**Mini quadcopter with headlights**

**Who it is for**
- Teenagers and adults who fly from a phone at home. It is a small four-rotor drone with lights.
- We sell through retail chains that reopen the price every year. Assembly time and piece count must stay low, and parts must not need hand fitting.
- A middle-priced product: it must feel solid, but cost counts in every piece.

**Volume and maker**
- 200,000 a year.
- The maker moulds small plastic goods and assembles electronics. Its presses are single-shot, and its line has no wet gluing.

**Size, mass and flight**
- Within 170 x 170 mm with the propellers turning, and 40 mm high.
- At most 65 g ready to fly.
- 9 minutes of flight on one 3.7 V cell, at a mean of 13.5 W.
- Phone control at 20 m. It holds its height and place by itself up to 4 m above the floor.
- White headlights, and a red or green status signal seen from the front.

**Battery**
- Swapped without tools. It stays in under 30 N from a thumb, pushed or pulled.
- Case plastic to UL 94 V-0.
- Charges in about half an hour from micro-USB B.

**Knocks and safety**
- Takes a short, hard landing on its back: 20 N on the highest point of the body.
- A blocked propeller must stop being driven.
- Users replace propellers themselves.
- Used indoors and in calm, dry air outdoors, 5 to 35 °C.

**Must fit**
- Our clip-on propeller guards, 9 g. They need two upright hooks 2.3 mm wide, 17.5 mm between centres, and a third on the centre line, 6.7 mm ahead and 3.8 mm lower.

# The design

**What the brief comes down to**

Three loads shape the craft. The rotors must lift up to 65 g plus 9 g of guards with enough left to climb and correct, so I want about 100 g of thrust. The body must take 20 N on its top. The battery must hold 30 N along its way out, yet let go to one finger. At 200,000 a year nearly every plastic piece can be moulded, and the effort goes into having few of them.

**Propellers: smaller than the room allows**

The 170 mm limit would take 78 mm propellers on a 90 mm square (168 mm overall). I choose 66 mm on an 85 mm square: 85 + 66 = 151 mm, with 19 mm between neighbouring tips.

The reason is the motor. A small brushed coreless motor, 8.5 x 20 mm, gives 0.77 mN m an ampere and stalls at 5 A, so its coil is about 3.7 / 5 = 0.74 ohm. In hover it takes about 1.15 A and loses 1.15² x 0.74 = 1.0 W in the coil. For the same lift, a 78 mm propeller of the same shape saves 15% of some 1.3 W at the shaft, or 0.2 W. It needs 18% more torque, though, which adds 40% to the coil's loss, or 0.4 W. Gears would cure that, at the price of four gear pairs and their bearings. Brushless motors would last longer, but each needs a three-phase driver. So the propeller goes straight on the motor's shaft.

At 2.2 A a motor gives about 1.6 mN m at 21,500 rpm and an estimated 27 g of lift. Four give 108 g: twice the craft's 54 g, and 1.7 times its mass with guards. Like hands stand on each diagonal, so speed alone steers roll, pitch and yaw. The motor's two sintered sleeves carry the rotor.

**A frame of thin upright walls**

Two moulded half shells with hollow arms would be simple, but an arm 8 mm wide lies flat in the propeller's wind. Separate arms add screws. I use one frame in black PA6: each motor socket is held by two upright trusses that meet at an angle. From above they show at most 1.5 and 2.5 mm of wall. Their panels are sunk by 0.4 mm and have windows to save weight.

The mould opens up and down along the trusses' lower edges, and four slides form the panels and windows. That is a costly tool, but one shot gives the sockets, trusses, arch, guard hooks, board pillars and battery latch.

The can is 8.5 mm. Its bore is 8.45 mm and tightens downward with the draft to a ring of 8.3 mm, which grips even if the bore comes out wide. Eight ribs steady the can in the socket's mouth.

**Landing on its back**

A middle arch is the body's highest point at 33.2 mm. Between the rails it is a deep wall 1.3 mm thick. Outside them it thins to 1.9 mm deep, 14.2 mm from the middle, so there I make it 2.6 mm thick, or 2.37 after draft. With its feet taken as free to turn and spread, 19.9 mm out, each side sees 10 N x 5.7 mm = 57 N mm, and 57 / (2.37 x 1.9² / 6) = 40 MPa. Moist PA6 yields near 45. At 1.3 mm thick the same spot would see almost 90 MPa and fail.

**Battery over board, sensors below**

To hold its place the craft needs an ultrasonic transducer and a camera that look down. With the battery underneath, a 41 mm pack, a 10 mm transducer and a 5 mm camera would have to stand in a row. I put the pack above the board instead. It lies within 3 mm of the middle of the rotor square, so the craft balances with little trim.

From the floor up: the transducer's face at 5.2 mm, the main board at 12.2, the pack from 14.5 to 23.4, and the propeller hubs' tops at 34.

The radio aerial sits at the end of a tongue of the board in the plastic nose. The tongue's tip is 12.5 mm ahead of the battery case, and its last 6.5 mm carry no other copper.

**A battery without a lead**

A lead and plug are cheap, but a loose lead beside propellers is a hazard. The pack slides in from the rear onto five blades: two for each pole and one for the temperature sensor. Four motors at full thrust draw 4 x 2.2 = 8.8 A; two 5 A blades carry 10 A, and the 550 mAh cell gives 20 x 0.55 = 11 A.

A sprung tongue of the frame drops a barb behind a catch on the pack, 6 mm wide with 0.8 mm of overlap. At 30 N the catch bears 30 / 4.8 = 6.3 MPa. The pull runs 1.2 mm below the tongue's middle, so its 9.4 x 1.2 mm section sees about 16 MPa in bending and 3 in tension, without counting its ribs. The faces are undercut by 15 degrees, so a pull draws them together. A push ends on two stops of the frame, before the connector's housings touch.

The case is two PC-ABS V0 halves, 1.05 mm thick, welded ultrasonically, which needs no glue.

**Shells, lights and feet**

The red ABS nose, belly and two side covers are thin skins, 1 mm thick, since the frame carries the loads. A black PA6 bay under the pack guides it and leads the motor wires inward. One small board in the nose carries the headlights and status lights; clear PC lenses and light guides are trapped between it and the nose. Single-shot presses rule out moulding soft feet onto the frame, so they are TPE plugs that snap in. The propellers are PP, which bends in a knock.

**Wires and a blocked propeller**

Each motor's two 0.65 mm leads lie one above the other in a groove under the side truss, 1 mm wide and 1.5 mm high, with small ribs to hold them. They turn inward at the waist and end in keyed plugs. Every motor has its own current shunt. A stall takes 5 A through a 3 A plug, so the processor cuts that motor within a pulse. If the processor hangs, though, the stalled coil would go on taking 5² x 0.74 = 18.5 W, which heats its 0.75 g of copper by some 64 °C a second. So the motors' switches must be driven through a four-way buffer on the main board, and a small timer must enable it only while the processor's main loop keeps pulsing the timer. Neither is in the model yet. With them, once the pulses have stopped for 0.1 s, all four motors are cut, and the coil has warmed by about 6 °C. The craft then drops.

**Assembly and service**

Motors go in from above, feet and covers from below. The frame then lies on its back in a nest. Bay, pads and board are laid in and held by two screws, the nose hooks on two spigots, the leads are plugged in, the power button is laid in its notch, and the belly closes it all with four screws. Two screws hold the covers and one the light board: nine in all, of one thread. The propellers are pressed on next, and the battery slides in last. Users change propellers and battery; four screws open the belly for repair.

**Check against the brief**

Three changes named here are not yet in the model: it still has the 550 mAh cell and the charging current that goes with it, it lacks the motors' timer and buffer, and its arch is still 1.9 mm deep at the bend.

- Size: met, 151 x 151 x 34 mm with the propellers turning.
- Mass: met by estimate, at 54 to 57 g with the present cell; to be weighed. The larger cell, its pack and the other two changes may together add 8 g at most.
- Flight time and power: the time is missed, and the power is to be tested. 13.5 W for 0.15 h is 0.55 Ah, the whole cell, so an aged cell will fall short. Before release the pack needs a larger cell, its capacity to be worked out for the age at which it must still give 9 minutes; that costs mass and room, and the charging current must rise in step to keep to half an hour.
- Landing on its back: to be tested by drops. The arch isn't shown to hold: 40 MPa against 45 is thin, and the sum leaves out the bend's 1.6 mm inner radius, which raises the stress. The arch must be made deeper there, and the trusses that carry it are not worked out. On a flat floor the propellers' hubs, 0.8 mm higher, touch first; what their shafts and motors then take must be worked out too.
- Battery at 30 N: to be tested. The latch is strong enough for a pull by the sums above, but at 30 N its barb slips off any face undercut by less than 13 degrees. The 15 drawn leave little for moulding and wear, so the angle's tolerance must be set. The arch that carries it and the two stops that take a push are not worked out. It comes out without tools. Release is estimated at 4 N, and about 10 N when the nylon is dry, which is stiff for one finger; if users can't free it, the tongue must be made thinner and its sums done again.
- Charging: to be tested. 0.55 Ah at 1.44 A is 23 minutes before the current tapers. It needs a 5 V supply of at least 1.5 A; a computer's port may give only 0.5 A. The larger cell needs more in proportion, and the charger, cable and supply must be checked for it.
- Radio at 20 m, and holding place at 4 m: to be tested.
- V-0: to be confirmed for the chosen grade at 0.9 mm, the wall left behind the seam's groove.
- Blocked propeller: provided for while the processor runs, but telling a stall rests on firmware. To be tested. If the processor hangs, nothing cuts a stalled motor until the timer and buffer are added; that is to be tested too, with the processor halted on purpose.
- Propeller change: no tools needed; grip and pull-off force to be tested.
- Guards: the three hooks match the given positions.
- Lights: both provided. The closed nose runs warm, with headlight chips estimated at 86 °C in 35 °C air, to be measured against the limits of the chips and the ABS round them.
- Single-shot moulding and no wet glue: met. The cell is held by tape.
- Air of 5 to 35 °C: to be tested, above all the cell, which charges at 1.44 / 0.55 = 2.6 C against a rating of 3 C.
- No hand fitting: not shown until the tolerances of the moulded fits are worked out.
- Price and assembly time: not costed. The frame's four-slide mould is the largest tooling risk.

design.py (build123d, millimetres) builds the pieces and their assembly, and ends with product, the parts list, where each made piece names the folder of its shop programs. Its other words: bodies: what moves as one, the first standing still; joins: how the copies of a body hold; joints: a tree, each at 0 in the pose drawn; after: joints that move first; holds_by: the pair that keeps a setting, or hand, or load; flexible: thin and springy; stops: copies that meet at the end of a range; followers: pushed along until they touch; cables: drawn only; order: each copy with the way it comes from, and how far; show: about six seconds of the product at work; comes_out: pulls right out; bends: pressed aside as the other moves; limbs: a latch, tab or flap that bends as part of its piece; yearly: how many are made in a year; spec: the ratings, loads, sizes and flows of such a product; drives: what moves each axis; tools: tool points with their payload; balances: it walks, flies, swims or balances. Part 1 of 2:

FILE: design.py
"""Palm-sized quadcopter with headlights. The nose points to +y, the battery end to -y."""

import math
from functools import cache

from build123d import *


# Rotors
ROTOR = 42.5  # each axis from the middle, both ways
MOTOR_D, MOTOR_L, MOTOR_TOP = 8.5, 20, 26.5
SHAFT_D, SHAFT_OUT = 1, 5
FRONT_BLADE, REAR_BLADE = 41.5, 45
HUB_D, HUB_Z, HUB_H = 4.6, 27.3, 6.7
HUB_BORE, HUB_GRIP = 1.08, 0.9  # the bore, and the circle inside its three flats
HUB_DEPTH = MOTOR_TOP + SHAFT_OUT - HUB_Z  # the shaft's end sets the hub 0.3 over the motor's bush
# radius, leading edge (across, high), trailing edge (across, high), thickness; heights from the hub's underside
BLADE = [(0, 2.1, 5.4, -2.1, 3, 1.1), (2.5, 2.4, 5.5, -2.8, 3.2, 1.05), (6, 3, 5.5, -3.3, 3.2, 0.95), (11, 3.6, 5.4, -3.5, 3.3, 0.9),
         (16, 3.8, 5.3, -3.5, 3.4, 0.9), (21, 3.8, 5.1, -3.1, 3.6, 0.9), (26, 3.4, 4.9, -2.5, 3.9, 0.85), (30, 2.9, 4.8, -1.9, 4.1, 0.85), (33.4, 2.2, 4.7, -1.2, 4.3, 0.85)]
# the aerofoil: share of the chord from the round nose, share of the thickness; it stays full over three fifths of the chord so that the melt fills its edge
AEROFOIL = [(0, 0), (0.015, 0.3), (0.06, 0.62), (0.15, 0.9), (0.3, 1), (0.6, 0.97), (0.8, 0.76), (0.92, 0.4), (1, 0)]
TRAILING_EDGE, CAMBER, PROPELLER_R = 0.2, 0.25, 33

# Frame: sockets
DRAFT, SHUT_OFF = 0.6, 3.5  # the second where a mould's halves shut on each other
SHOULDER, SOCKET_D, SOCKET_BORE, SOCKET_DRAFT, CONE_Z, CONE_D, BLEND = 6.3, 11.2, 8.45, 1, 2, 7.8, 1.2
RING_D, RING_H = 8.3, 0.8  # a ring at the bore's floor, which grips the can even in the widest bore
MOUTH_Z, MOUTH_RIBS, MOUTH_RIB_W = 12.6, 8, 1  # the bore widens from here; ribs in its mouth steady the can
FLASH = 0.1  # the mould's seam down the socket's outer side
FOOT_BORE, FOOT_D, FOOT_PLUG = 5.4, 7.2, 1.7
FOOT_NECK, FOOT_BARB = 0.9, 0.35  # the foot snaps behind a ledge
LEAD_D, GROOVE_W, GROOVE_H, GROOVE_TURN = 0.65, 1, 1.5, 36.6
GATE, GATE_TOP, GATE_SKIN = (-9.5, -4.3), 12.1, 0.7  # the leads' way through the waist: its ends in y, its ceiling, and the wall left outside it
PINCH, PINCHES = 0.6, (0.15, 0.5, 0.85)  # ribs that hold the leads in their groove
# Frame: front and rear trusses. Their middle plane is |y| = APEX + SWEEP |x|; outlines are (x, z)
APEX, SWEEP, TRUSS_T, TRUSS_BASE = 12.4, 0.75, 1.5, 5
PANEL_DEPTH, WINDOW_R = 0.4, 0.7
RIM = [(49, 12.7), (37.3, 16.9)]
FRONT_TOP = [*RIM, (30, 20.3, 40), (11, 27.7, 35), (0, 29.4)]
FRONT_BOTTOM = [(0, 11.2), (17.5, 11.2, 20), (32, 8.1, 30), (37.3, SHOULDER), (49, SHOULDER)]
FRONT_PANEL = [(35.5, 9.3), (35.3, 16.6), (14.4, 24.9), (17, 13.4)]
FRONT_WINDOWS = [[(34.9, 10.1), (34.7, 16.3), (23.9, 20.6), (30.1, 11.2)], [(20.3, 22), (14.8, 24.1), (17.3, 14), (26.5, 12)]]
REAR_TOP = [*RIM, (33, 17.9, 15), (8.5, 28.2), (0, 28.2)]
REAR_BOTTOM = [(0, 10.7), (7.5, 10.7, 50), (14.1, 10.2), (37.3, SHOULDER), (49, SHOULDER)]
REAR_PANEL = [(35.7, 8.2), (35.5, 15.5), (15.4, 23.9), (15.7, 12.3)]
REAR_WINDOWS = [[(35.1, 8.9), (34.9, 15), (25.3, 19.1), (31, 9.8)], [(20, 21.3), (16.1, 22.9), (16.4, 13), (26.9, 10.8)]]
# Frame: side trusses. Their inner face runs from the waist to the socket; panels and windows are (y, z)
WAIST_X, WAIST_Y, SIDE_END = 19.9, -7, (41.5, 37.6)
SIDE_T, SIDE_LEAN = 2.5, 3.6
SIDE_TOP = [(49, 12.4), (42.5, 14.8), (20.7, 25)]
SIDE_BOTTOM = [(0, 9.8), (21.5, 9.8), (31, 7.6), (42, 5.4), (49, 5.4)]
SIDE_PANELS = {1: [(35.8, 8), (35.4, 14.3), (-4.4, 23), (-4.2, 11.9)], -1: [(-35.6, 8), (-35.2, 14.4), (-9.8, 22.4), (-9.8, 11.9)]}
SIDE_WINDOWS = {1: [[(35, 8.4), (34.8, 13.9), (13.2, 18.6), (19, 10.1)], [(9.4, 19.4), (-3.6, 22.2), (-3.4, 12.3), (14.8, 10.5)]],
                -1: [[(-34.8, 8.4), (-34.4, 14), (-20.5, 18.3), (-24.3, 10)], [(-16.6, 19.5), (-10.4, 21.5), (-10.4, 12.2), (-20.9, 10.5)]]}
# Frame: middle arch, rails, deck and battery mouth
ARCH_T, HAUNCH_T = 1.3, 2.6  # between the rails, and thicker outside them for a landing on its back
ARCH_TOP = [(20.7, 25), (15.2, 29.3, 20), (8.8, 32.9, 6), (0, 33.2)]
ROOF, DECK_T, DECK_W = 23.8, 0.8, 7.2
SEAM = 19  # where the side covers stand on the battery bay
ARCH_UNDER = [(20, 17), (16.5, SEAM), (16.35, 24.4, 1.6), (14.2, 27.7, 1.6), (9.55, 29.45), (9.45, ROOF)]
RAIL_X, RAIL_T, RAIL_KNEE = 8.7, 1.5, 28.2  # rails and latch leave 3.2 for the screwdriver
REAR, BAR_T, MOUTH_W, FLOOR = -23.2, 1.3, 13.5, 14.5
NOTCH_W = 10.3  # the front truss is open this far to each side, for the main board
SPINE_W, SPINE_END, SPINE_LIP = 2.5, 4.5, 1.5  # the spine ends in a lip, the accessory clip's third hook
HOOK = [(-6.6, 29.9), (-2.2, 29.9), (-2.3, 33.1), (-3.7, 33.1), (-3.8, 30.9), (-6.6, 30.9)]  # (y, z); the accessory clip
HOOK_X = (7.6, 9.9)
LATCH_W, LATCH_RIB, LATCH_ROOT = 4.7, 1.2, -9.8
LATCH_UNDER = [(-21.8, 26, 0.3), (-21, 26), (-19, 25.6), (-7.4, 26.1)]  # (y, z); the tongue thickens toward its root
LATCH_FLOOR = [*LATCH_UNDER, (-7.4, 29.2), (-8.5, 29, 0.5), (-9, 27.9, 0.5), (-19.2, 26.8, 0.4), (-19.9, 28.1, 0.4), (-21.8, 28.1, 0.9)]
LATCH_SIDE = [(-7.4, 26.8), (-7.4, 31.5), (-8.7, 31.3, 0.8), (-9.5, 28.35, 0.8), (-20.4, 27.2), (-20.4, 26.2)]
# A pull lifts the barb off any face that leans less than 8 degrees, 13 under 30 N. It takes 4 N under the lip to free it, and more when the nylon is dry
BARB_Y, BARB_Z, BARB_W, CATCH, UNDERCUT = -19, 24.6, 3, 0.8, 15
LATCH_PLAY, OVERTRAVEL = 0.15, 0.25  # the battery's play to the barb and to its stop
CHARGE_LIGHT = (8.3, 13.6)
# Screws: 1.4 mm thread-forming
SCREW_D, PILOT, CLEARANCE, BOSS_D, SHORT, LONG = 1.4, 1.1, 1.6, 3.1, 4, 5
FRONT_SCREW, FRONT_BOSS_TOP = (12.2, 23), 16.4
SPIGOT_D, SPIGOT_H = 2.3, 0.5  # the nose's ears hook over these
REAR_SCREW, REAR_EAR = (10.8, -20), 11.2  # its boss comes down to this height
COVER_SCREW = (6.3, 26.7)  # (x, z)
BOARD_SCREW, BOARD_PIN, PIN_HOLE = (7.7, 20.2), (6.3, -18.6), 1.4
PILLAR_Z, PILLAR_CORE = 14.2, 17.8  # board and bay are screwed to two pillars of the frame, which are hollow above the screws
LIGHT_SCREW_Z = 16

# Red shells
WALL, GAP = 1, 0.1
# side cover: y, then (x, z) of the foot, the hip, the shoulder and the crown
COVER = [(-18, (14.8, SEAM), (14.6, 23), (13, 25.7), (9, 26.6)), (-13, (15.7, SEAM), (15.55, 23.8), (13.7, 26.9), (9, 28.5)), (-7, (16.3, SEAM), (16.2, 24.3), (14.1, 27.5), (9, 29.45)),
         (8, (16.2, SEAM), (15.9, 23.7), (13.5, 27.1), (9, 28.5)), (25, (15, SEAM), (14.4, 23.3), (12.1, 26), (9, 26.6))]
COVER_EDGE = [(9.65, -20), (9.65, -6.2), (8.4, -6.2), (8.4, 11.3), (7.5, 13.5), (7.5, 26)]  # (x, y) of the inner edge
COVER_LIP, COVER_RIB_X, COVER_RIB_H = 25.2, 10.2, 0.35
# nose: y, height in the middle, then (x, z) of crown, shoulder, brow, cheek and jaw
NOSE = [(12, 28.3, (9.7, 27.7), (12.8, 26.3), (14, 21), (14.1, 14), (13.2, 11.2)), (24, 26.7, (9.6, 26.2), (12.4, 24.9), (13.7, 20.3), (13.8, 14), (12.8, 11.6)),
        (33, 24.6, (9.6, 24.3), (12, 23.3), (13.3, 19.3), (13.4, 14.3), (11.9, 12.3)), (42.5, 21.5, (9.6, 21.9), (11.3, 21.3), (12.5, 18.2), (12.6, 14.8), (10.6, 13.1))]
FACE_SIDE = [(37.2, 8), (41.2, 17.6), (41.6, 21), (40.4, 23.5)]  # (y, z)
FACE_PLAN = [(0, 42), (4, 41.6), (10, 40.4), (14.5, 37)]
CHIN = [(22, 7.7, 7.7), (35, 7.1, 9.7)]  # y, half width, underside
BEAK = [(33, 3.7, 9.3), (41, 2.3, 11)]
LAMP_X, LAMP_Z, LAMP_D, LAMP_FRONT, LENS_FLANGE = 8.9, 15.3, 4.3, 38.6, 5.2
POCKET, POCKET_Y = [(4.3, 17.7), (9.9, 19.1), (15, 18.9), (15, 9), (2.9, 9), (2.9, 11.5)], 35.6
SHIELD = [(0, 21.2), (2.8, 21.2), (3.6, 18), (1.7, 11.8), (0, 11.8)]
EYE_X, EYE_Z, EYE_TILT, EYE_W, EYE_H, EYE_FRONT = 7.4, 20.2, 14, 3.6, 1.2, 40.2
EYE_SOCKET = [(9.5, 21.5), (6.2, 21.3), (4.8, 18.8), (9.5, 19.9)]
CHEEK_RIB = [(22, 14.25), (35.5, 13.6)]  # (y, x) of its crest
CHEEK_RIB_Z = 16
NOSE_FLOOR, NOSE_JOINT = 34.6, 24  # the inside of the face; the joint with the belly
# belly: top (half width, rear, front), bottom (half width, rear, front), height of the bottom
BELLY_TOP, SKIRT = 11.7, 10.7
PAN = ((13.15, -18.3, NOSE_JOINT - GAP), (12.8, -17.9, 20.3), 9.3)
STEPS = [((10.9, -17.7, 1.4), (10.5, -16.9, -0.1), 8.2), ((10.8, -17.5, -0.4), (10.1, -16.1, -1.9), 7.1)]
KEEL_W, KEEL = 7.6, [(0, 7.3), (17, 7.3), (25, 8.15)]  # (y, z) of its underside
TAIL_W, TAIL = 4, [(-23.1, 8.1), (-15.5, 6.7), (5, 6.7)]
SONAR_Y, SONAR_D, SONAR_H, SONAR_RING = 8.5, 9.9, 7, (6.1, 5.3)
PEAK_W, PEAK_Y, PEAK_Z = 3.2, 19.8, 6.2  # the pointed fairing ahead of the transducer's ring
CAMERA_Y = -7.5
WING = [(12.5, -10.6), (21.2, -9.1), (19.75, WAIST_Y), (20.7, -4.8), (12.5, -3.4)]
WING_UNDER = [(12, 9.3), (13.2, 9.3, 6), (16.5, 9.7, 12), (21.5, 9.1)]  # (x, z)
WING_RAMP = [(16.5, SKIRT), (21.5, 10)]  # (x, z); the leads run up it into the duct
BUTTON_Y, BUTTON_W, BUTTON_OUT, BUTTON_PAD = -13.9, 3.6, 16, 2.2
BUTTON_IN, BUTTON_LUG, BUTTON_PLAY, SWITCH_TRAVEL = 10.95, 0.75, 0.2, 0.25
BUTTON_TRAVEL = BUTTON_PLAY + SWITCH_TRAVEL

# Battery
PACK_W, PACK_L, PACK_H, PACK_SEAM = 26.2, 41, 8.9, 3.8
PACK_WALL = 1.05  # leaves 0.9 behind the seam's groove
PACK_Y = -23  # its rear face
TONGUE, PACK_FILLET = 0.5, 0.5  # the seam's tongue, and the radius of the case's inside corners
PACK_GATE_X = 10.9  # both halves are gated on the front face, between the frame's stop and the bay's wall
CELL_W, CELL_L, CELL_T, CELL_Y = 23.5, 35, 6.4, 1.1
TAB_X, TAB_W, TAB_T, TAB_FOLD, TAB_END = 7, 4, 0.15, 6.9, 2.2  # the cell's tabs, with the heights of their fold and their end in the pack
# Blade battery connector of 2.0 pitch, with 0.6 x 4 blades: plus, plus, thermistor, minus, minus
CONTACTS, CONTACT_T, CONTACT_H, CONTACT_OUT, CONTACT_Z = (-4, -2, 0, 2, 4), 0.6, 4, 3.3, 4.4
CONNECTOR_W, HEADER_D, RECEPTACLE_H, RECEPTACLE_D, RECEPTACLE_OUT = 11, 2.5, 6, 3.6, 0.6
FORK_T, FORK_SPREAD = 0.12, 0.15
CONTACT_TAIL, CONTACT_HOLE, HEADER_PEG, PEG_HOLE = 0.9, 1, (3, 2.1), 0.8  # from the header's rear face
RIB_T = 1
BAY_WALL, BAY_FRONT, BAY_BAR = 0.7, 18.1, (21.7, 22.7)  # where the floor ends, and the bar that ties the bay's sides ahead of the header

# Boards
BOARD_T, BOARD_Z, PAD_T, PAD_SQUEEZE = 0.8, 12.2, 1, 0.2
BOARD = [(0, -21.7), (8.9, -21.7), (8.9, -17.3), (11.8, -17.3), (11.8, 18.6), (9.9, 18.6), (9.9, 22.4)]
AERIAL_X, AERIAL_TIP, AERIAL_CLEAR = (-0.8, 5.8), 30.5, 6.5  # a tongue carries the aerial into the nose, with no other copper on its end
LIGHT_BOARD = [(0, 13.5), (10.9, 13.5), (11.5, 14.6), (11.5, 19), (10.2, 22.1), (0, 22.1)]  # (x, z)
LIGHT_BOARD_Y = 33.5  # its front face
LIGHT_WIRES, WIRE_HOLE = [(3.1, 14.6), (3.1, 16.4), (4.9, 16.4), (4.9, 14.6)], 0.6  # all on the side away from the aerial
CONTACT_BOARD = [(-11.9, PACK_WALL), (11.9, PACK_WALL), (11.9, PACK_H - PACK_WALL - 0.1), (-11.9, PACK_H - PACK_WALL - 0.1)]
SONAR_PINS, SONAR_HOLE, COLLAR_Z, COLLAR_CONE = (-2.5, 2.5), 0.9, 6.7, 1.3
FOAM_W, FOAM_T, FOAM_R, FOAM_Z = 3.4, 3, 0.6, 9.15
MOTOR_SOCKETS = [(-7.2, -0.4, 0), (7.2, -0.4, 0), (8, -8.4, 90), (-8, -8.4, -90)]  # x, y, turn; at 0 the leads leave toward -y
LIGHT_SOCKET, PLUG_PITCH = (0, 16.4, 180), 1.2
SWITCH_X, BAROMETER = -8.85 + BUTTON_PLAY, (7.4, -13.2)
USB_Y, USB_W, USB_H, USB_PITCH = -23, 7.5, 2.5, 0.65  # micro-USB B receptacle
USB_TONGUE = (-1.9, -1.3)  # its tongue lies 0.3 off the shell's wide side, and the contacts face the narrow side

HAND = (1, -1)
UP = (Align.CENTER, Align.CENTER, Align.MIN)
DOWN = (Align.CENTER, Align.CENTER, Align.MAX)
FAR = 60
PACK_FRONT = PACK_Y + PACK_L
BOARD_TOP = BOARD_Z + BOARD_T
CONTACT_BOARD_Y = PACK_FRONT + RECEPTACLE_OUT - RECEPTACLE_D - BOARD_T
HEADER_Y = PACK_FRONT + RECEPTACLE_OUT + OVERTRAVEL + 0.15
BAY_INNER = PACK_W / 2 + 0.12


def slope(degrees):
    return math.tan(math.radians(degrees))


def height(line, at):
    """The height of a line of (run, height) points at a given run."""
    line = sorted(point[:2] for point in line)
    (a, p), (b, q) = next((pair for pair in zip(line, line[1:]) if at <= pair[1][0]), line[-2:])
    return p + (q - p) * (at - a) / (b - a)


def both(half):
    """A whole outline from its right half."""
    return [*half, *((-x, *rest) for x, *rest in reversed(half) if x)]


def across(axis, at):
    """The plane across an axis. Outlines on it are (y, z), (x, z) or (x, y)."""
    return {"x": Plane.YZ.offset(at), "y": Plane.XZ.offset(-at), "z": Plane.XY.offset(at)}[axis]


def outline(points, radius=0, grow=0):
    """A flat outline with rounded corners, grown or shrunk all round. A third number gives a corner its own radius."""
    threes = lambda ring: zip([ring[-1], *ring], ring, [*ring[1:], ring[0]])
    points = [b for a, b, c in threes(points) if abs((b[0] - a[0]) * (c[1] - b[1]) - (b[1] - a[1]) * (c[0] - b[0])) > 1e-9]
    if sum(a[0] * b[1] - a[1] * b[0] for a, b, _ in threes(points)) < 0:
        points.reverse()
    corners = []
    for a, b, c in threes(points):
        u, v = Vector(b[0] - a[0], b[1] - a[1]).normalized(), Vector(c[0] - b[0], c[1] - b[1]).normalized()
        at = Vector(b[:2]) + Vector(u.Y + v.Y, -u.X - v.X) * (grow / (1 + u.dot(v)))
        r, half = b[2] if len(b) > 2 else radius, math.acos(u.dot(v)) / 2
        corners.append([at - u * r * math.tan(half), at + (v - u).normalized() * r * (1 / math.cos(half) - 1), at + v * r * math.tan(half)] if r else [at])
    edges = []
    for _, corner, following in threes(corners):
        edges += [Edge.make_three_point_arc(*corner)] if len(corner) > 1 else []
        edges.append(Edge.make_line(corner[-1], following[0]))
    return Face(Wire(edges))


def prism(axis, start, end, points, radius=0, grow=0):
    """An outline extruded along an axis."""
    way = Vector(*(float(axis == name) for name in "xyz"))
    return Solid.extrude(across(axis, start) * outline(points, radius, grow), way * (end - start))


def lofted(axis, sections, radius=0, grow=0, ruled=True):
    """A solid through outlines, each given with its place along the axis."""
    return Solid.make_loft([(across(axis, at) * outline(points, radius, grow)).outer_wire() for at, points in sections], ruled)


def drafted(points, bottom, top, angle=DRAFT, radius=0):
    """An upright prism whose sides lean in toward its top."""
    lean = abs(top - bottom) * slope(angle)
    return Solid.make_loft([(across("z", z) * outline(points, radius, grow)).outer_wire() for z, grow in ((bottom, 0), (top, -lean))], True)


def flared(points, start, end):
    """An upright prism that widens from an outline at the shut-off angle, upward or downward."""
    return drafted(points, start, end, -SHUT_OFF)


def rectangle(u0, u1, v0, v1):
    return [(u0, v0), (u1, v0), (u1, v1), (u0, v1)]


def post(x, y, bottom, top, d, angle=1):
    """A round boss or hole, narrowing from its bottom toward its top; either may be the higher one."""
    tall = abs(top - bottom)
    return Solid.make_cone(d / 2, d / 2 - tall * slope(angle), tall, Plane((x, y, bottom), z_dir=(0, 0, top - bottom)))


def pair(shape):
    """A shape on the right, and its mirror image on the left."""
    return [shape, shape.mirror(Plane.YZ)]


def under(top, bottom, reach=FAR):
    """All that lies between two (x, z) lines, on the right."""
    return prism("y", -reach, reach, [*top, *bottom])


# Frame

def truss_y(x, side=0, z=TRUSS_BASE):
    """|y| on a front or rear truss: side 1 is its outer face, -1 its inner face."""
    return APEX + SWEEP * x + side * (TRUSS_T / 2 - (z - TRUSS_BASE) * slope(DRAFT)) * math.hypot(1, SWEEP)


def beyond_truss(end, side, depth=0):
    """All that lies outside one face of the right front (end 1) or rear (end -1) truss."""
    plan = lambda z: [(0, end * (truss_y(0, side, z) - depth)), (45, end * (truss_y(45, side, z) - depth)), (45, end * (FAR + 5)), (0, end * (FAR + 5))]
    return lofted("z", [(z, plan(z)) for z in (0, 40)])


def side_x(end, y, side=-1, z=TRUSS_BASE):
    """x on a side truss: side 1 is its leaning outer face, -1 its inner face."""
    run = (SIDE_END[0] - WAIST_X) / (end * SIDE_END[1] - WAIST_Y)
    out = (z - TRUSS_BASE) * slope(DRAFT) if side < 0 else SIDE_T - (z - TRUSS_BASE) * slope(SIDE_LEAN)
    return WAIST_X + run * (y - WAIST_Y) + out * math.hypot(1, run)


def beyond_side(end, side, depth=0):
    """All that lies outside one face of a right side truss."""
    y0, y1 = WAIST_Y, end * (ROTOR - 3)
    plan = lambda z: [(side_x(end, y0, side, z) - depth, y0), (side_x(end, y1, side, z) - depth, y1), (FAR + 5, y1), (FAR + 5, y0)]
    return lofted("z", [(z, plan(z)) for z in (0, 30)])


def lead_way(end, y):
    """The middle of the lead groove under a right side truss: x, y and the height of the truss's underside."""
    x = (side_x(end, y, -1, 8) + side_x(end, y, 1, 8)) / 2
    return x, y, height(SIDE_BOTTOM, x)


def lead_groove(end, extra=0):
    """Runs under the side truss from the waist to the socket, and slits the socket's cone toward the motor."""
    (x0, y0, _), (x1, y1, _) = lead_way(end, WAIST_Y), lead_way(end, end * GROOVE_TURN)
    half = (GROOVE_W / 2 + extra) * math.hypot(1, (x1 - x0) / (y1 - y0))
    middle = [(x0, y0), (x1, y1), (ROTOR, end * (ROTOR - 2))]
    ceiling = under([(x, z + GROOVE_H + extra) for x, z in reversed(SIDE_BOTTOM)], [(0, -1), (49, -1)])
    return prism("z", -1, 15, [*((x - half, y) for x, y in middle), *((x + half, y) for x, y in reversed(middle))]) & ceiling


def lead_pinches(end):
    (x0, y0, _), (x1, y1, _) = lead_way(end, WAIST_Y), lead_way(end, end * GROOVE_TURN)
    along = Vector(x1 - x0, y1 - y0)
    aside = Vector(-along.Y, along.X).normalized() * (PINCH / 2 + 0.3)
    places = [Vector(x0, y0) + along * share + aside * side for share in PINCHES for side in HAND]
    return [post(at.X, at.Y, height(SIDE_BOTTOM, at.X) + GROOVE_H + 0.3, height(SIDE_BOTTOM, at.X) + 0.15, 0.6) for at in places]


def waist_gate(extra=0):
    """The grooves' inner walls end here, and the leads turn inward over the belly's wing."""
    gate = prism("x", 18, 26, [(GATE[0] - extra, 5), (GATE[1] + extra, 5), (GATE[1] - 0.1 + extra, GATE_TOP + extra, 0.6), (GATE[0] + 0.1 - extra, GATE_TOP + extra, 0.6)])
    return gate - beyond_side(1, 1, GATE_SKIN - extra) - beyond_side(-1, 1, GATE_SKIN - extra)


def end_truss(end):
    """The right half of the front or rear truss, blended into its socket, with its sunk panel and two windows."""
    top, bottom, panel, windows = (FRONT_TOP, FRONT_BOTTOM, FRONT_PANEL, FRONT_WINDOWS) if end > 0 else (REAR_TOP, REAR_BOTTOM, REAR_PANEL, REAR_WINDOWS)
    x0, x1 = 0 if end > 0 else RAIL_X + 1.6, ROTOR - 3
    plan = lambda z: [(x, end * truss_y(x, side, z)) for x, side in ((x0, -1), (x1, -1), (x1, 1), (x0, 1))]
    with BuildPart() as truss:
        add(lofted("z", [(z, plan(z)) for z in (TRUSS_BASE, 34)]))
        with Locations((ROTOR, end * ROTOR, TRUSS_BASE)):
            Cone(*(SOCKET_D / 2 - (z - SHOULDER) * slope(SOCKET_DRAFT) for z in (TRUSS_BASE, 34)), 34 - TRUSS_BASE, align=UP)
        fillet(truss.edges(Select.NEW).filter_by(lambda e: e.length > 20 and e.center().X < ROTOR), BLEND)
        ridge_at = lambda r: [(r + FLASH, 0), (r - FLASH, 3 * FLASH), (r - FLASH, -3 * FLASH)]
        add(Location((ROTOR, end * ROTOR), end * 45) * lofted("z", [(z, ridge_at(SOCKET_D / 2 - (z - SHOULDER) * slope(SOCKET_DRAFT))) for z in (SHOULDER + 0.1, 20)]))
        add(under(top, bottom), mode=Mode.INTERSECT)
        add(prism("y", 0, end * FAR, panel, WINDOW_R + 0.3) & beyond_truss(end, 1, PANEL_DEPTH), mode=Mode.SUBTRACT)
        add([prism("y", 0, end * FAR, window, WINDOW_R) for window in windows], mode=Mode.SUBTRACT)
        with Locations((ROTOR, end * ROTOR, CONE_Z)):
            Cone(CONE_D / 2, SOCKET_D / 2, SHOULDER - CONE_Z, align=UP)
    return truss.part


def side_truss(end):
    """The truss from the waist to the right front or rear socket."""
    y0, y1 = WAIST_Y, end * (ROTOR - 3.5)
    plan = lambda z: [(side_x(end, y, side, z), y) for y, side in ((y0, -1), (y1, -1), (y1, 1), (y0, 1))]
    with BuildPart() as truss:
        add(lofted("z", [(z, plan(z)) for z in (TRUSS_BASE, 26)]))
        add(under([*SIDE_TOP, (0, 26)], SIDE_BOTTOM), mode=Mode.INTERSECT)
        add(prism("x", 0, FAR, SIDE_PANELS[end], WINDOW_R + 0.2) & beyond_side(end, 1, PANEL_DEPTH), mode=Mode.SUBTRACT)
        add([prism("x", 0, FAR, window, WINDOW_R) for window in SIDE_WINDOWS[end]], mode=Mode.SUBTRACT)
    return truss.part


def motor_seat(end):
    """The bore for the can, which tightens toward its floor, with its ribbed mouth and its ring, and under it the room for the foot's barb."""
    floor, bore = MOTOR_TOP - MOTOR_L, SOCKET_BORE / 2
    with BuildPart() as seat:
        add(turned((0, floor), (RING_D / 2, floor), (RING_D / 2, floor + RING_H), (bore - (MOUTH_Z - floor - RING_H) * slope(DRAFT), floor + RING_H + 0.1), (bore, MOUTH_Z), (bore + 0.25, MOUTH_Z + 0.4), (bore + 0.45, 18.4), (0, 18.4)))
        for k in range(MOUTH_RIBS):  # each ends in a lead-in under the sloping rim
            turn = (k + 0.5) * 360 / MOUTH_RIBS
            top = height(RIM, ROTOR + bore * math.cos(math.radians(turn)))
            rib = [(bore + 0.02, MOUTH_Z - 0.4), (bore + 0.02 + (top - MOUTH_Z) * slope(1), top - 0.5), (bore + 0.3, top - 0.1), (bore + 0.6, top - 0.1), (bore + 0.6, MOUTH_Z - 0.4)]
            add(Rot(0, 0, turn) * (prism("y", -1, 1, rib) & drafted(rectangle(0, SOCKET_D, -MOUTH_RIB_W / 2, MOUTH_RIB_W / 2), MOUTH_Z - 1, top, 2)), mode=Mode.SUBTRACT)
        add(post(0, 0, floor + 0.1, CONE_Z + FOOT_NECK, FOOT_BORE + 2 * FOOT_BARB + 0.6, 3))
    return Pos(ROTOR, end * ROTOR) * seat.part


def foot_seat(end):
    return post(ROTOR, end * ROTOR, CONE_Z - 1, CONE_Z + FOOT_NECK + 0.2, FOOT_BORE + 0.04, DRAFT)


def rail():
    """The rear truss turns forward here, and climbs to the middle arch."""
    x = RAIL_X + 1.6

    def plan(z):
        half = RAIL_T / 2 - (z - ROOF) * slope(DRAFT)
        outer, inner = -truss_y(RAIL_X - half, 1, z), -truss_y(RAIL_X + half, -1, z)
        return [(RAIL_X - half, WAIST_Y), (RAIL_X - half, outer, 3), (x, -truss_y(x, 1, z)), (x, -truss_y(x, -1, z)), (RAIL_X + half, inner, 0.8), (RAIL_X + half, WAIST_Y)]

    climb = prism("x", 0, RAIL_X + 1.2, [(-17.6, ROOF), (-17.6, RAIL_KNEE - 0.3), (WAIST_Y - 0.5, 32.4), (0, 32.4), (0, ROOF)])
    return lofted("z", [(z, plan(z)) for z in (ROOF, 34)]) & (under(REAR_TOP, [(0, 0), (49, 0)]) + climb)


def arch_opening(y0, y1):
    return prism("y", y0, y1, both([(0, 0), (20, 0), *ARCH_UNDER, (0, ROOF)]))


def screw_slot(y0, y1):
    x, z = COVER_SCREW
    with BuildPart() as slot:
        with BuildSketch(across("y", y1)):
            with Locations((x, z)):
                Circle(CLEARANCE / 2)
                Rectangle(CLEARANCE, 5, align=(Align.CENTER, Align.MAX))
        extrude(amount=y1 - y0)
    return slot.part


def lug_room(y1):
    return prism("z", 0, ROOF + DECK_T + 1, rectangle(COVER_SCREW[0] - 1.7, 9.4, WAIST_Y + ARCH_T / 2, y1))


def usb_notch(y0, y1):
    return prism("y", y0, y1, both([(0, 5), (USB_W / 2 + 0.15, 5), (USB_W / 2 + 0.15, 11.3), (USB_W / 2 - 0.8, BOARD_Z + 0.1), (0, BOARD_Z + 0.1)]))


def charge_window():
    x, z = CHARGE_LIGHT
    return prism("y", REAR - 1, REAR + BAR_T + 0.02, rectangle(x - 1, x + 1, z - 0.7, FLOOR + 1), 0.3)


def front_notch():
    """Opens the front truss under the deck, and under the two front bosses."""
    return prism("y", 8, 26, both([(0, 0), (14.3, 0), (14.25, BELLY_TOP + WALL), (NOTCH_W + 0.1, BELLY_TOP + WALL), (NOTCH_W, ROOF), (0, ROOF)]))


def barb_y(z):
    """The barb's undercut face at a height."""
    return BARB_Y - (z - BARB_Z) * slope(UNDERCUT)


def latch():
    """A springy tongue: its barb hooks behind the battery's catch, and a fingernail lifts its lip."""
    (rear, lip, _), _, (_, root), (front, _) = LATCH_UNDER
    with BuildPart() as rib:
        add(prism("x", LATCH_W - LATCH_RIB, LATCH_W, LATCH_SIDE))
        fillet(rib.edges().filter_by(lambda e: abs(e.tangent_at().X) < 0.01 and e.center().Z > 27.3 and rear + 2 < e.center().Y < front - 0.1), 0.4)
    with BuildPart() as tongue:
        add([prism("x", -LATCH_W, LATCH_W, LATCH_FLOOR), *pair(rib.part)])
        add(pair(prism("z", 20, 30, rectangle(LATCH_W - 1.2, LATCH_W + 1, rear - 1, rear + 1.2)) - Pos(LATCH_W - 1.2, rear + 1.2) * Cylinder(1.19, 70, mode=Mode.PRIVATE)), mode=Mode.SUBTRACT)
        throat = BARB_Z + CATCH + GAP  # the undercut ends here, and is shallow enough to spring off the mould's core
        add(prism("x", -BARB_W, BARB_W, [(barb_y(throat), root + 0.3), (barb_y(throat), throat), (BARB_Y, BARB_Z), (BARB_Y - 0.8, BARB_Z), (BARB_Y - 2.3, lip + 0.1), (BARB_Y - 2.3, lip + 0.4)]))
    return tongue.part


def under_lip(extra=0):
    """The room under the spine's lip, and the window in the deck through which the mould forms it."""
    w = SPINE_W / 2 + 0.1
    return flared(rectangle(-w, w, SPINE_END - 0.1, SPINE_END + SPINE_LIP - 0.1 + extra), FRONT_TOP[-1][1] - SPINE_LIP + extra, ROOF - 1)


def pillar_core(extra=0):
    return post(*BOARD_SCREW, ROOF + 1, PILLAR_CORE - extra, 1.8 + 2 * extra, DRAFT)


@cache
def make_frame():
    with BuildPart() as half:
        for end in HAND:
            add([end_truss(end), side_truss(end)])
            add([motor_seat(end), foot_seat(end), lead_groove(end)], mode=Mode.SUBTRACT)
            add(lead_pinches(end))
        add(waist_gate(), mode=Mode.SUBTRACT)
        add(prism("y", -FAR, -15, rectangle(0, MOUTH_W, 0, ROOF)), mode=Mode.SUBTRACT)
        add(front_notch(), mode=Mode.SUBTRACT)
        stop = PACK_FRONT + OVERTRAVEL  # the battery goes this far in
        add(drafted([(7.1, stop), (8.65, stop), (10.6, truss_y(10.6) - 0.64), (10.6, truss_y(10.6) + 0.64), (7.1, truss_y(7.1) + 0.9)], ROOF + 0.3, PILLAR_Z))
        add(post(*BOARD_SCREW, ROOF + 0.3, PILLAR_Z, BOSS_D + 0.2, DRAFT))
        add([pillar_core(), post(*BOARD_SCREW, PILLAR_Z - 1, PILLAR_CORE + 1, PILOT, 0.1)], mode=Mode.SUBTRACT)
        add(rail())
        add(prism("y", REAR, REAR + BAR_T, [*REAR_BOTTOM[:3], (REAR_BOTTOM[2][0], FLOOR), (0, FLOOR)]) & prism("x", 0, 20, [(REAR, 9), (REAR + BAR_T - 0.1, 9), (REAR + BAR_T, FLOOR), (REAR, FLOOR)]))
        # middle arch
        for x, rear in ((0, WAIST_Y - ARCH_T / 2), (RAIL_X, WAIST_Y + ARCH_T / 2 - HAUNCH_T)):
            arch = lofted("z", [(z, rectangle(x, WAIST_X + 0.8, rear + lean, WAIST_Y + ARCH_T / 2 - lean)) for z, lean in ((17.2, 0), (34, 17 * slope(DRAFT)))])
            add((arch & under(ARCH_TOP, [(0, 0), (20.7, 0)])) - arch_opening(-10, 0))
        add(prism("x", *HOOK_X, HOOK))
        # deck and spine
        add(prism("z", ROOF, ROOF + DECK_T, [(0, WAIST_Y), (DECK_W, WAIST_Y), (DECK_W, truss_y(DECK_W)), (0, truss_y(0))]) - lug_room(-2.4))
        add(drafted(rectangle(-SPINE_W / 2, SPINE_W / 2, SPINE_END, APEX + 0.4), ROOF + 0.3, FRONT_TOP[-1][1] - 0.1) & prism("z", 0, 40, rectangle(0, 5, 0, 20)))
        add(drafted(rectangle(-0.6, 0.6, SPINE_END + SPINE_LIP + 0.8, APEX - 1), ROOF - 1, 28.2), mode=Mode.SUBTRACT)  # cores the spine out
        add(under_lip(), mode=Mode.SUBTRACT)
        add(screw_slot(WAIST_Y - 1, WAIST_Y + ARCH_T / 2), mode=Mode.SUBTRACT)
        # bosses for the belly's screws
        add([post(*FRONT_SCREW, BELLY_TOP + WALL, FRONT_BOSS_TOP, BOSS_D), post(*FRONT_SCREW, BELLY_TOP + WALL, BELLY_TOP + WALL - SPIGOT_H, SPIGOT_D, 10)])
        add(post(*FRONT_SCREW, BELLY_TOP, 17, PILOT, 0.1), mode=Mode.SUBTRACT)
        x, y = REAR_SCREW
        add([post(x, y, FLOOR, REAR_EAR, BOSS_D), prism("z", BELLY_TOP, FLOOR, rectangle(x - 0.9, x + 0.9, REAR + 0.5, y - 1))])
        add(post(x, y, REAR_EAR - 1, FLOOR + 1, PILOT, 0.1), mode=Mode.SUBTRACT)
    with BuildPart() as frame:
        add(pair(half.part))
        add(latch())
        add(usb_notch(REAR - 1, REAR + BAR_T + 0.2), mode=Mode.SUBTRACT)
        add(prism("y", REAR - 1, REAR + 0.3, both([(0, 9), (4.7, 9), (5.7, 13.8), (0, 13.8)]), 0.8), mode=Mode.SUBTRACT)
        add(charge_window(), mode=Mode.SUBTRACT)
    return frame.part


def make_foot():
    with BuildPart() as foot:
        with BuildSketch(Plane.XZ):
            with BuildLine():
                EllipticalCenterArc((0, CONE_Z), FOOT_D / 2, CONE_Z, start_angle=270, arc_size=90)
                top, ledge, plug = CONE_Z + FOOT_PLUG, CONE_Z + FOOT_NECK + 0.05, FOOT_BORE / 2
                Polyline((FOOT_D / 2, CONE_Z), (plug, CONE_Z), (plug, ledge), (plug + FOOT_BARB, ledge), (plug + FOOT_BARB, ledge + 0.15), (plug - 0.2, top), (plug - 1.1, top), (plug - 1.3, 1.4), (0, 1.4), (0, 0))
            make_face()
        revolve(axis=Axis.Z)
    return foot.part


# Rotors

def camber_line(row, share):
    """A point of a blade section's middle line, at a share of its chord from the nose."""
    r, lead_u, lead_z, trail_u, trail_z, _ = row
    return Vector(r, lead_u + (trail_u - lead_u) * share, lead_z + (trail_z - lead_z) * share + 4 * CAMBER * share * (1 - share))


def blade_section(row):
    """An aerofoil, from its thin trailing edge round its nose and back."""
    half = lambda share, full: Vector(0, 0, (row[-1] * full + TRAILING_EDGE * share ** 3) / 2)
    top, bottom = ([camber_line(row, share) + half(share, full) * side for share, full in AEROFOIL] for side in HAND)
    run = [math.sqrt(share) for share, _ in AEROFOIL]
    skin = Edge.make_spline([*top[::-1], *bottom[1:]], parameters=[*(-t for t in run[::-1]), *run[1:]])
    return Wire([skin, Edge.make_line(bottom[-1], top[-1])])


@cache
def make_anticlockwise_propeller():
    with BuildPart() as blade:
        add(Solid.make_loft([blade_section(row) for row in BLADE]))
        add(prism("z", 0, HUB_H, [(-1, -6), (PROPELLER_R - 4.5, -6), (PROPELLER_R, -0.6), (PROPELLER_R, 1.7), (PROPELLER_R - 4.5, 6), (-1, 6)], 0.9), mode=Mode.INTERSECT)
    with BuildPart() as propeller:
        with BuildSketch(Plane.XZ):
            with BuildLine():
                r, bore = HUB_D / 2, HUB_BORE / 2 + 0.02
                Polyline((r, HUB_H - 1), (r, 2.9), (r - 0.1, 0), (bore + 0.2, 0), (bore, 0.3), (0, 0.3), (0, HUB_H), (0.7, HUB_H), (0.8, HUB_H - 0.1), (0.9, HUB_H), (r - 1, HUB_H))
                RadiusArc((r - 1, HUB_H), (r, HUB_H - 1), 1)
            make_face()
        revolve(axis=Axis.Z)
        with PolarLocations(0, 2):
            add(blade.part)
        with BuildSketch():
            Circle(HUB_BORE / 2)
            RegularPolygon(HUB_GRIP / 2, 3, major_radius=False, mode=Mode.INTERSECT)
        extrude(amount=HUB_DEPTH, mode=Mode.SUBTRACT)
    return propeller.part


def make_clockwise_propeller():
    with BuildPart() as propeller:
        add(mirror(make_anticlockwise_propeller(), Plane.XZ, mode=Mode.PRIVATE))
    return propeller.part


def turned(*points):
    """A solid of revolution about z through (radius, z) points."""
    with BuildPart() as part:
        with BuildSketch(Plane.XZ):
            add(outline(list(points)))
        revolve(axis=Axis.Z)
    return part.part


def make_motor_can():
    r = MOTOR_D / 2
    with BuildPart() as can:
        add(turned((1, 0.5), (1.5, 0.5), (1.5, 0), (r, 0), (r, -MOTOR_L), (r - 0.4, -MOTOR_L), (r - 0.4, -0.4), (1.3, -0.4), (1.3, -14), (1, -14)))
        fillet(can.edges().filter_by(GeomType.CIRCLE).filter_by(lambda e: abs(e.radius - r) < 0.01).sort_by(Axis.Z)[-1], 0.4)
    return can.part


def make_motor_magnet():
    return turned((1.3, -1.5), (3, -1.5), (3, -14), (1.3, -14))


def make_motor_bush():
    return turned((SHAFT_D / 2 + 0.02, 0), (1, 0), (1, -2), (SHAFT_D / 2 + 0.02, -2))


def make_motor_cap():
    r = MOTOR_D / 2 - 0.4
    with BuildPart() as cap:
        add(turned((0, -18.4), (r - 0.8, -18.4), (r - 0.8, -16.3), (r, -16.3), (r, 0.4 - MOTOR_L), (0, 0.4 - MOTOR_L)))
        with Locations((0, 1.02, -17.3), (0, -1.02, -17.3)):
            Box(6, 0.2, 0.8)  # brushes
    return cap.part


def make_motor_shaft():
    r = SHAFT_D / 2
    return turned((0, SHAFT_OUT), (r - 0.1, SHAFT_OUT), (r, SHAFT_OUT - 0.1), (r, -14.1), (1, -14.1), (1, -15), (3.2, -15), (3.2, -15.8), (0.9, -15.8), (0.9, -18.3), (0, -18.3))


def make_motor_coil():
    return turned((3.2, -1.2), (3.65, -1.2), (3.65, -15.8), (3.2, -15.8))


# Side covers

def cover_body(wall=0, lift=0):
    """The right side cover as a solid, or with wall the room in it."""
    sections = []
    for y, foot, hip, shoulder, crown in COVER:
        low = (foot[0] + (foot[0] - hip[0]) * 4 / (hip[1] - foot[1]), foot[1] - 4)
        points = [low, hip, shoulder, crown, (3, crown[1] + 0.3), (3, low[1])]
        sections.append((y, [(x, z + lift) for x, z in points]))
    return lofted("y", sections, 1.6 - wall, -wall)


def cover_plan(hollow=False):
    """What the right cover may fill, seen from above: its inner edge, its tail, and its end at the front truss, where it is open."""
    edge = [(x, y + 1.2 * (hollow and y < 0)) for x, y in COVER_EDGE[1:-1]]
    tail, x = COVER[0][0] + 0.3, COVER_EDGE[-1][0]
    front = lambda x: truss_y(x, -1, 11) - GAP + 2.5 * hollow
    return [(COVER_EDGE[0][0], tail), *edge, (x, front(x)), (18, front(18)), (18, tail)]


def cover_room(wall=WALL):
    plan = Solid.make_loft([(across("z", z) * outline(cover_plan(True), 0, -wall - lean)).outer_wire() for z, lean in ((14, 0), (31, 17 * slope(DRAFT)))], True)
    return cover_body(wall) & plan


def cover_clearance():
    """Keeps the cover off the battery and the bay."""
    return prism("y", -30, 30, [(0, 10), (20, 10), (20, SEAM), (13.5, SEAM), (13.4, 23.7), (11.9, COVER_LIP), (0, COVER_LIP)])


def cover_pilot():
    x, z = COVER_SCREW
    return Solid.make_cylinder(PILOT / 2, 4.6, Plane((x, WAIST_Y, z), z_dir=(0, 1, 0)))


@cache
def make_right_cover():
    x, z = COVER_SCREW
    with BuildPart() as cover:
        add(cover_body())
        add(cover_body(0, COVER_RIB_H) & drafted([(5, -5.9), (COVER_RIB_X, -5.9), (COVER_RIB_X + 0.2, 8), (COVER_RIB_X - 0.2, 26), (5, 26)], 24, 32, 2))
        add(cover_body(0, COVER_RIB_H) & drafted(rectangle(5, COVER_RIB_X + 0.3, COVER[0][0] - 1, WAIST_Y - HAUNCH_T), 24, 32, 2))  # the rib runs on behind the arch
        add(drafted(cover_plan(), SEAM - 1, 31), mode=Mode.INTERSECT)
        add(drafted(rectangle(x - 1.5, 9.2, WAIST_Y + ARCH_T / 2 - 0.07, -2.6), COVER_LIP, z + 1.5))  # lug for the screw
        add([cover_room(), cover_clearance(), cover_pilot()], mode=Mode.SUBTRACT)
    return cover.part


def make_left_cover():
    with BuildPart() as cover:
        add(mirror(make_right_cover(), Plane.YZ, mode=Mode.PRIVATE))
    return cover.part


# Nose

def nose_body(wall=0):
    sections = [(y, [(0, top), *rest, *((-x, z) for x, z in reversed(rest))]) for y, top, *rest in NOSE]
    return lofted("y", sections, 1.7 - wall, -wall, ruled=False)


def chin(rows, wall=0):
    return lofted("y", [(y, [(w + 0.3, 15.5 - y / 40), (-w - 0.3, 15.5 - y / 40), (-w + 0.4, z), (w - 0.4, z)]) for y, w, z in rows], 1.2 - wall, -wall)


def face(back=0):
    """All that lies behind the face."""
    side = prism("x", -20, 20, [(0, 0), (FACE_SIDE[0][0] - back, 0), *((y - back, z) for y, z in FACE_SIDE), (30, 32), (0, 32)], 1)
    return side & prism("z", 0, 35, both([(0, 0), (FACE_PLAN[-1][0], 0), *((x, y - back) for x, y in reversed(FACE_PLAN))]))


def hood_rib(x0, x1, x2, x3, rise):
    """A rib along the hood, from x0 to x1 wide at the truss and x2 to x3 at the face."""
    rows = []
    for y, top, (crown_x, crown_z), *_ in NOSE:
        t = (y - NOSE[0][0]) / (NOSE[-1][0] - NOSE[0][0])
        a, b = x0 + (x2 - x0) * t, x1 + (x3 - x1) * t
        z = top + (crown_z - top) * abs(a + b) / 2 / crown_x
        rows.append((y, [(a - 0.15, z - 0.7 + 0.2 * t), (b + 0.15, z - 0.7 + 0.2 * t), (b - 0.1, z + rise * (1 - t / 2)), (a + 0.1, z + rise * (1 - t / 2))]))
    return lofted("y", rows, 0.25, ruled=False)


def along_y(x, z, y0, y1, d0, d1):
    plane = Plane((x, y0, z), z_dir=(0, 1, 0))
    return Solid.make_cylinder(d0 / 2, y1 - y0, plane) if d0 == d1 else Solid.make_cone(d0 / 2, d1 / 2, y1 - y0, plane)


def eye_place(hand):
    return Location((hand * EYE_X, LIGHT_BOARD_Y, EYE_Z), (0, -hand * EYE_TILT, 0)) * Rot(-90, 0, 0)


def eye_seat(hand, extra=0):
    w, h = EYE_W / 2 + 0.12 + extra, EYE_H / 2 + 0.12 + extra
    return eye_place(hand) * drafted(rectangle(-w, w, -h, h), 0, 4.5 if extra else 7.6, DRAFT, 0.4)


def nose_rear(extra=0):
    """All that lies behind the nose's rim."""
    y = lambda x: truss_y(x, 1, 11) + 0.05 + extra
    x, screw_y = FRONT_SCREW
    with BuildPart() as rear:
        add(prism("z", -20, FAR, both([(0, -5), (FAR, -5), (FAR, y(15)), (15, y(15)), (0, y(0))])))
        add(prism("y", -5, NOSE_JOINT + extra, rectangle(-FAR, FAR, -20, BELLY_TOP + extra)))
        add(prism("y", -5, BOARD[-1][1] + 0.4 + extra, rectangle(-NOTCH_W - extra, NOTCH_W + extra, 0, FLOOR + 0.3 + extra)))
        add(pair(prism("y", -5, screw_y + BOSS_D / 2 + 0.15 + extra, rectangle(x - BOSS_D / 2 - 0.15 - extra, 20, BELLY_TOP + WALL - extra, FRONT_BOSS_TOP + SPIGOT_H + 0.3 + extra))))
    return rear.part


def nose_room(extra=0):
    """The hollow of the nose, with the seats of its lenses and light guides and the boss for the light board."""
    floor = NOSE_FLOOR + extra
    with BuildPart() as room:
        add(nose_body(WALL - extra) & prism("z", 0, 40, rectangle(-20, 20, 0, floor)))
        add(chin([CHIN[0], (33.6 + extra, 7.16, 9.5)], WALL - extra))
        add(lofted("y", [(33, rectangle(-2, 2, 10.9, 14.2)), (37.3 + extra, rectangle(-1.4, 1.4, 11.6, 14))], 0.5, extra))
        add(lofted("y", [(floor - 1, both([(0, 18.2), (2.9, 18.2), (3.6, 21.6), (0, 21.7)])), (39.8 + extra, both([(0, 18.4), (2.7, 18.4), (3.2, 21), (0, 21.1)]))], 0.5, extra))
        for hand in HAND:
            add(along_y(hand * LAMP_X, LAMP_Z, 20, floor, 6.1 + 2 * extra, LENS_FLANGE + 0.15 + 2 * extra))
            add(along_y(hand * LAMP_X, LAMP_Z, floor - 1, LAMP_FRONT + (0 if extra else 1), LAMP_D + 0.1 + 2 * extra, LAMP_D + 2 * extra))
            add(eye_seat(hand, extra))
        add(along_y(0, LIGHT_SCREW_Z, LIGHT_BOARD_Y + extra, floor + 0.5, BOSS_D - 2 * extra, BOSS_D + 0.1 - 2 * extra), mode=Mode.SUBTRACT)
        add(along_y(0, LIGHT_SCREW_Z, LIGHT_BOARD_Y - 1, LIGHT_BOARD_Y + 3.8 + extra, PILOT + 2 * extra, PILOT + 2 * extra))
    return room.part


def nose_ear_hole():
    return Solid.make_cylinder(SPIGOT_D / 2 + 0.04, BELLY_TOP + WALL, Plane((*FRONT_SCREW, 0)))

@cache
def make_nose():
    x, y = FRONT_SCREW
    with BuildPart() as nose:
        add(nose_body())
        add([hood_rib(-1.5, 1.5, -0.9, 0.9, 1.1), *pair(hood_rib(7.2, 9.8, 7.4, 9, 0.6)), chin(BEAK)])
        add(pair(lofted("y", [(at, [(crest - 0.8, CHEEK_RIB_Z - w), (crest, CHEEK_RIB_Z - w / 3), (crest, CHEEK_RIB_Z + w / 3), (crest - 0.8, CHEEK_RIB_Z + w)]) for (at, crest), w in zip(CHEEK_RIB, (1.1, 0.8))])))
        add(face(), mode=Mode.INTERSECT)
        add(prism("y", 36, 45, both(SHIELD), 0.5) - face(0.25), mode=Mode.SUBTRACT)
        add(pair(prism("y", 36, 45, EYE_SOCKET, 0.3) - face(0.5)), mode=Mode.SUBTRACT)
        add(pair(Solid.make_loft([(across("y", at) * outline(POCKET, 0.6, grow)).outer_wire() for at, grow in ((POCKET_Y, -0.3), (43, 0.2))], True)), mode=Mode.SUBTRACT)
        add(chin(CHIN))
        add(pair(along_y(LAMP_X, LAMP_Z, NOSE_JOINT + 0.1, LAMP_FRONT, 7.9, LAMP_D + 2.3)))
        for z, x0, x1 in ((13.2, 3.4, 5.7), (17.3, 11.2, 12.5), (15.6, 11.8, 12.8), (13.9, 11.5, 12.5)):  # louvres beside the lamps
            add(pair(prism("y", POCKET_Y - 0.3, POCKET_Y + 0.9, rectangle(x0, x1, z - 0.35, z + 0.35), 0.2)))
        add([nose_rear(), nose_room()], mode=Mode.SUBTRACT)
        add(pair(prism("z", BELLY_TOP, BELLY_TOP + WALL, [(x - 1.85, y - 1.9), (x + 0.5, y - 1.9), (x + 1.85, y - 0.85), (x + 1.8, y + 1.2), (x - 0.2, y + 3.2), (x - 1.85, y + 3.2)])))
        add(pair(nose_ear_hole()), mode=Mode.SUBTRACT)
    return nose.part


def make_headlight_lens():
    """A collimator that stands on the light board, over its LED."""
    flange, length = NOSE_FLOOR - LIGHT_BOARD_Y - 0.05, LAMP_FRONT - LIGHT_BOARD_Y - 0.4
    return turned((1.45, 0), (LENS_FLANGE / 2, 0), (LENS_FLANGE / 2, flange), (LAMP_D / 2 - 0.02, flange), (LAMP_D / 2 - 0.07, length), (1.2, length), (0.8, length - 1), (0, length - 1), (0, 1.2), (1.35, 1.2))


def make_eye_light_guide():
    flange = NOSE_FLOOR - LIGHT_BOARD_Y - 0.05
    with BuildPart() as guide:
        add(drafted(rectangle(-EYE_W / 2, EYE_W / 2, -EYE_H / 2, EYE_H / 2), 0.8, EYE_FRONT - LIGHT_BOARD_Y, DRAFT, 0.4))
        add(pair(prism("z", 0, flange, rectangle(EYE_W / 2 - 0.6, EYE_W / 2 + 0.5, -EYE_H / 2 - 0.05, EYE_H / 2 + 0.05))))  # legs astride the LED
    return guide.part


# Belly

def tub(top, bottom, z, wall):
    """One level of the belly, or with wall the room in it."""
    plan = lambda w, y0, y1: rectangle(-w, w, y0, y1)
    rise = lambda at: [a + (b - a) * (at - z) / (BELLY_TOP - z) for a, b in zip(bottom, top)]
    ramp = wall * math.hypot(1, (top[2] - bottom[2]) / (BELLY_TOP - z))
    rows = [(at, rise(at)) for at in (z + wall, BELLY_TOP + wall / 4)]
    return lofted("z", [(at, plan(w - wall, y0 + wall, y1 - ramp)) for at, (w, y0, y1) in rows], 1.2 - wall)


def ridge(line, width, lean, wall, y0, y1, edge=0):
    """A keel along the belly: its underside follows a (y, z) line, and its sides lean out."""
    low = min(z for _, z in line)
    section = [(width - wall, low - 1), (width - wall + lean, BELLY_TOP + 1)]
    side = prism("x", -20, 20, [*((y, z + wall) for y, z in line), (line[-1][0], BELLY_TOP + wall / 4), (line[0][0], BELLY_TOP + wall / 4)])
    with BuildPart() as keel:
        add(side & prism("y", y0, y1, both(section)))
        if edge:
            fillet(keel.edges().filter_by(lambda e: abs(e.tangent_at().Y) > 0.9 and e.center().Z < SKIRT), edge)
    return keel.part


def belly_body(wall=0):
    """The belly as a solid, or with wall the room in it."""
    r, z = SONAR_RING
    with BuildPart() as body:
        add([tub(*level, wall) for level in (PAN, *STEPS)])
        add(ridge(KEEL, KEEL_W - 0.7, 1.1, wall, SONAR_Y, NOSE_JOINT - GAP + wall))
        add(ridge(TAIL, TAIL_W - 0.5 - wall / 10, 2.2, wall, TAIL[0][0] + wall, TAIL[-1][0], 0 if wall else 0.8))
        with Locations((0, SONAR_Y)):
            add(turned((0, z + wall), (r - wall * 0.7, z + wall), (KEEL_W - 0.5 - wall, 7.6 + wall * 0.4), (KEEL_W - wall, BELLY_TOP + wall / 4), (0, BELLY_TOP + wall / 4)))
    return body.part


def wing_ramp(extra=0):
    """A trough in the wing's tip, between the duct's walls."""
    (x0, y0), (x1, y1), _, (x2, y2), (x3, y3) = WING
    rim = 0.4 - extra
    ramp = under([(x, z - extra) for x, z in WING_RAMP], [(WING_RAMP[-1][0], 15), (WING_RAMP[0][0], 15)])
    return ramp & prism("z", 5, 15, [(x0, y0 + rim + 0.3), (x1 + 1, y1 + rim + 0.2), (x2 + 1, y2 - rim - 0.2), (x3, y3 - rim - 0.3)])


def belly_room(extra=0):
    """The hollow of the belly, with the USB socket's cradle and the notches for the leads, the button and the rear bosses."""
    with BuildPart() as room:
        add(belly_body(WALL - extra))
        add(pair(post(*FRONT_SCREW, 8, 13, 5 - 2 * extra)), mode=Mode.SUBTRACT)
        add(pair(post(*BOARD_PIN, 6, 13, 3.2 - 2 * extra)), mode=Mode.SUBTRACT)
        add(prism("y", -25, -17, rectangle(-USB_W / 2 - GAP, USB_W / 2 + GAP, BOARD_Z - USB_H - 0.05, 15), 0.7 + extra, extra))
        add(prism("x", -16, 16, rectangle(WING[0][1] + 1, WING[-1][1] - 1, SKIRT, 13), 0, extra))
        add(prism("x", -16, -10, rectangle(BUTTON_Y - BUTTON_W / 2 - GAP, BUTTON_Y + BUTTON_W / 2 + GAP, PAN[2] + WALL, 13), 0, extra))
        add(pair(prism("z", REAR_EAR, 13, rectangle(REAR_SCREW[0] - BOSS_D / 2 - GAP, 16, -25, PAN[0][1] - 0.05), 0, extra).moved(Pos(0, 0, -extra))))
    return room.part


def belly_holes():
    """What the outside of the mould forms: the sensors' windows, the screws' holes and the recesses for their heads."""
    holes = [post(0, SONAR_Y, 4, 7, SONAR_D + 0.5), post(0, CAMERA_Y, 6, 8.5, 4, 22)]
    for (x, y), top in ((FRONT_SCREW, BELLY_TOP), (REAR_SCREW, REAR_EAR)):
        holes += [*pair(post(x, y, 8, top - WALL, 3.2)), *pair(post(x, y, 8, top, CLEARANCE + 0.05, 0.3))]
    return holes


@cache
def make_belly():
    x, y = FRONT_SCREW
    with BuildPart() as belly:
        add(belly_body())
        add(prism("z", SKIRT, BELLY_TOP, rectangle(-12.9, 12.9, REAR + BAR_T + GAP, -17.5), 0.8))
        add(pair(prism("z", REAR_EAR - WALL, SKIRT, rectangle(8.1, 12.9, REAR + BAR_T + GAP, -17.5), 0.8)))
        add(prism("z", SKIRT, BELLY_TOP, both([(0, y - 1.6), (x + 0.9, y - 1.6), (x + 1.8, y - 0.7), (x + 1.8, y + 0.9), (x + 0.9, y + 1.8), (x - 0.8, y + 1.8), (x - 1.7, PAN[0][2]), (0, PAN[0][2])])))
        add(pair(prism("z", 5, SKIRT, WING) & under(WING_UNDER, [(WING_UNDER[-1][0], SKIRT + 1), (WING_UNDER[0][0], SKIRT + 1)])))
        add(pair(wing_ramp()), mode=Mode.SUBTRACT)
        base = SONAR_Y + SONAR_RING[0] - 0.6
        add(lofted("y", [(base, [(0, PEAK_Z), (PEAK_W + 0.8, 7.6), (-PEAK_W - 0.8, 7.6)]), (PEAK_Y, [(0, 7.65), (0.3, 7.8), (-0.3, 7.8)])]))
        add(prism("z", SKIRT - 0.2, 15, rectangle(-8, 8, -25, REAR + BAR_T + GAP)), mode=Mode.SUBTRACT)  # the lip passes under the frame's rear bar
        add(belly_room(), mode=Mode.SUBTRACT)
        add(pair(post(*BOARD_PIN, SKIRT + 0.1, BOARD_Z, 2.9)))  # posts under the board
        add(pair(post(*BOARD_PIN, BOARD_Z + 1, BOARD_Z - 0.8, 1.45)), mode=Mode.SUBTRACT)
        add(post(*BAROMETER, STEPS[1][2] + WALL / 2, FOAM_Z, FOAM_W + 0.1) - post(*BAROMETER, FOAM_Z + 0.1, STEPS[1][2] + WALL, 1.4))  # seat for the foam
        for side in HAND:  # cheeks that guide the button
            cheek = BUTTON_Y + side * (BUTTON_W / 2 + GAP + 0.03)
            add(prism("z", PAN[2] + WALL / 2, BELLY_TOP, rectangle(-12.5, -10.6, cheek, cheek + side * WALL)))
        for y0, y1 in ((13, 16), (1, 4)):  # props under the bay
            add(pair(prism("z", BELLY_TOP - 0.5, FLOOR - BAY_WALL, rectangle(12.2, 13.05, y0, y1))))
        add(belly_holes(), mode=Mode.SUBTRACT)
    return belly.part
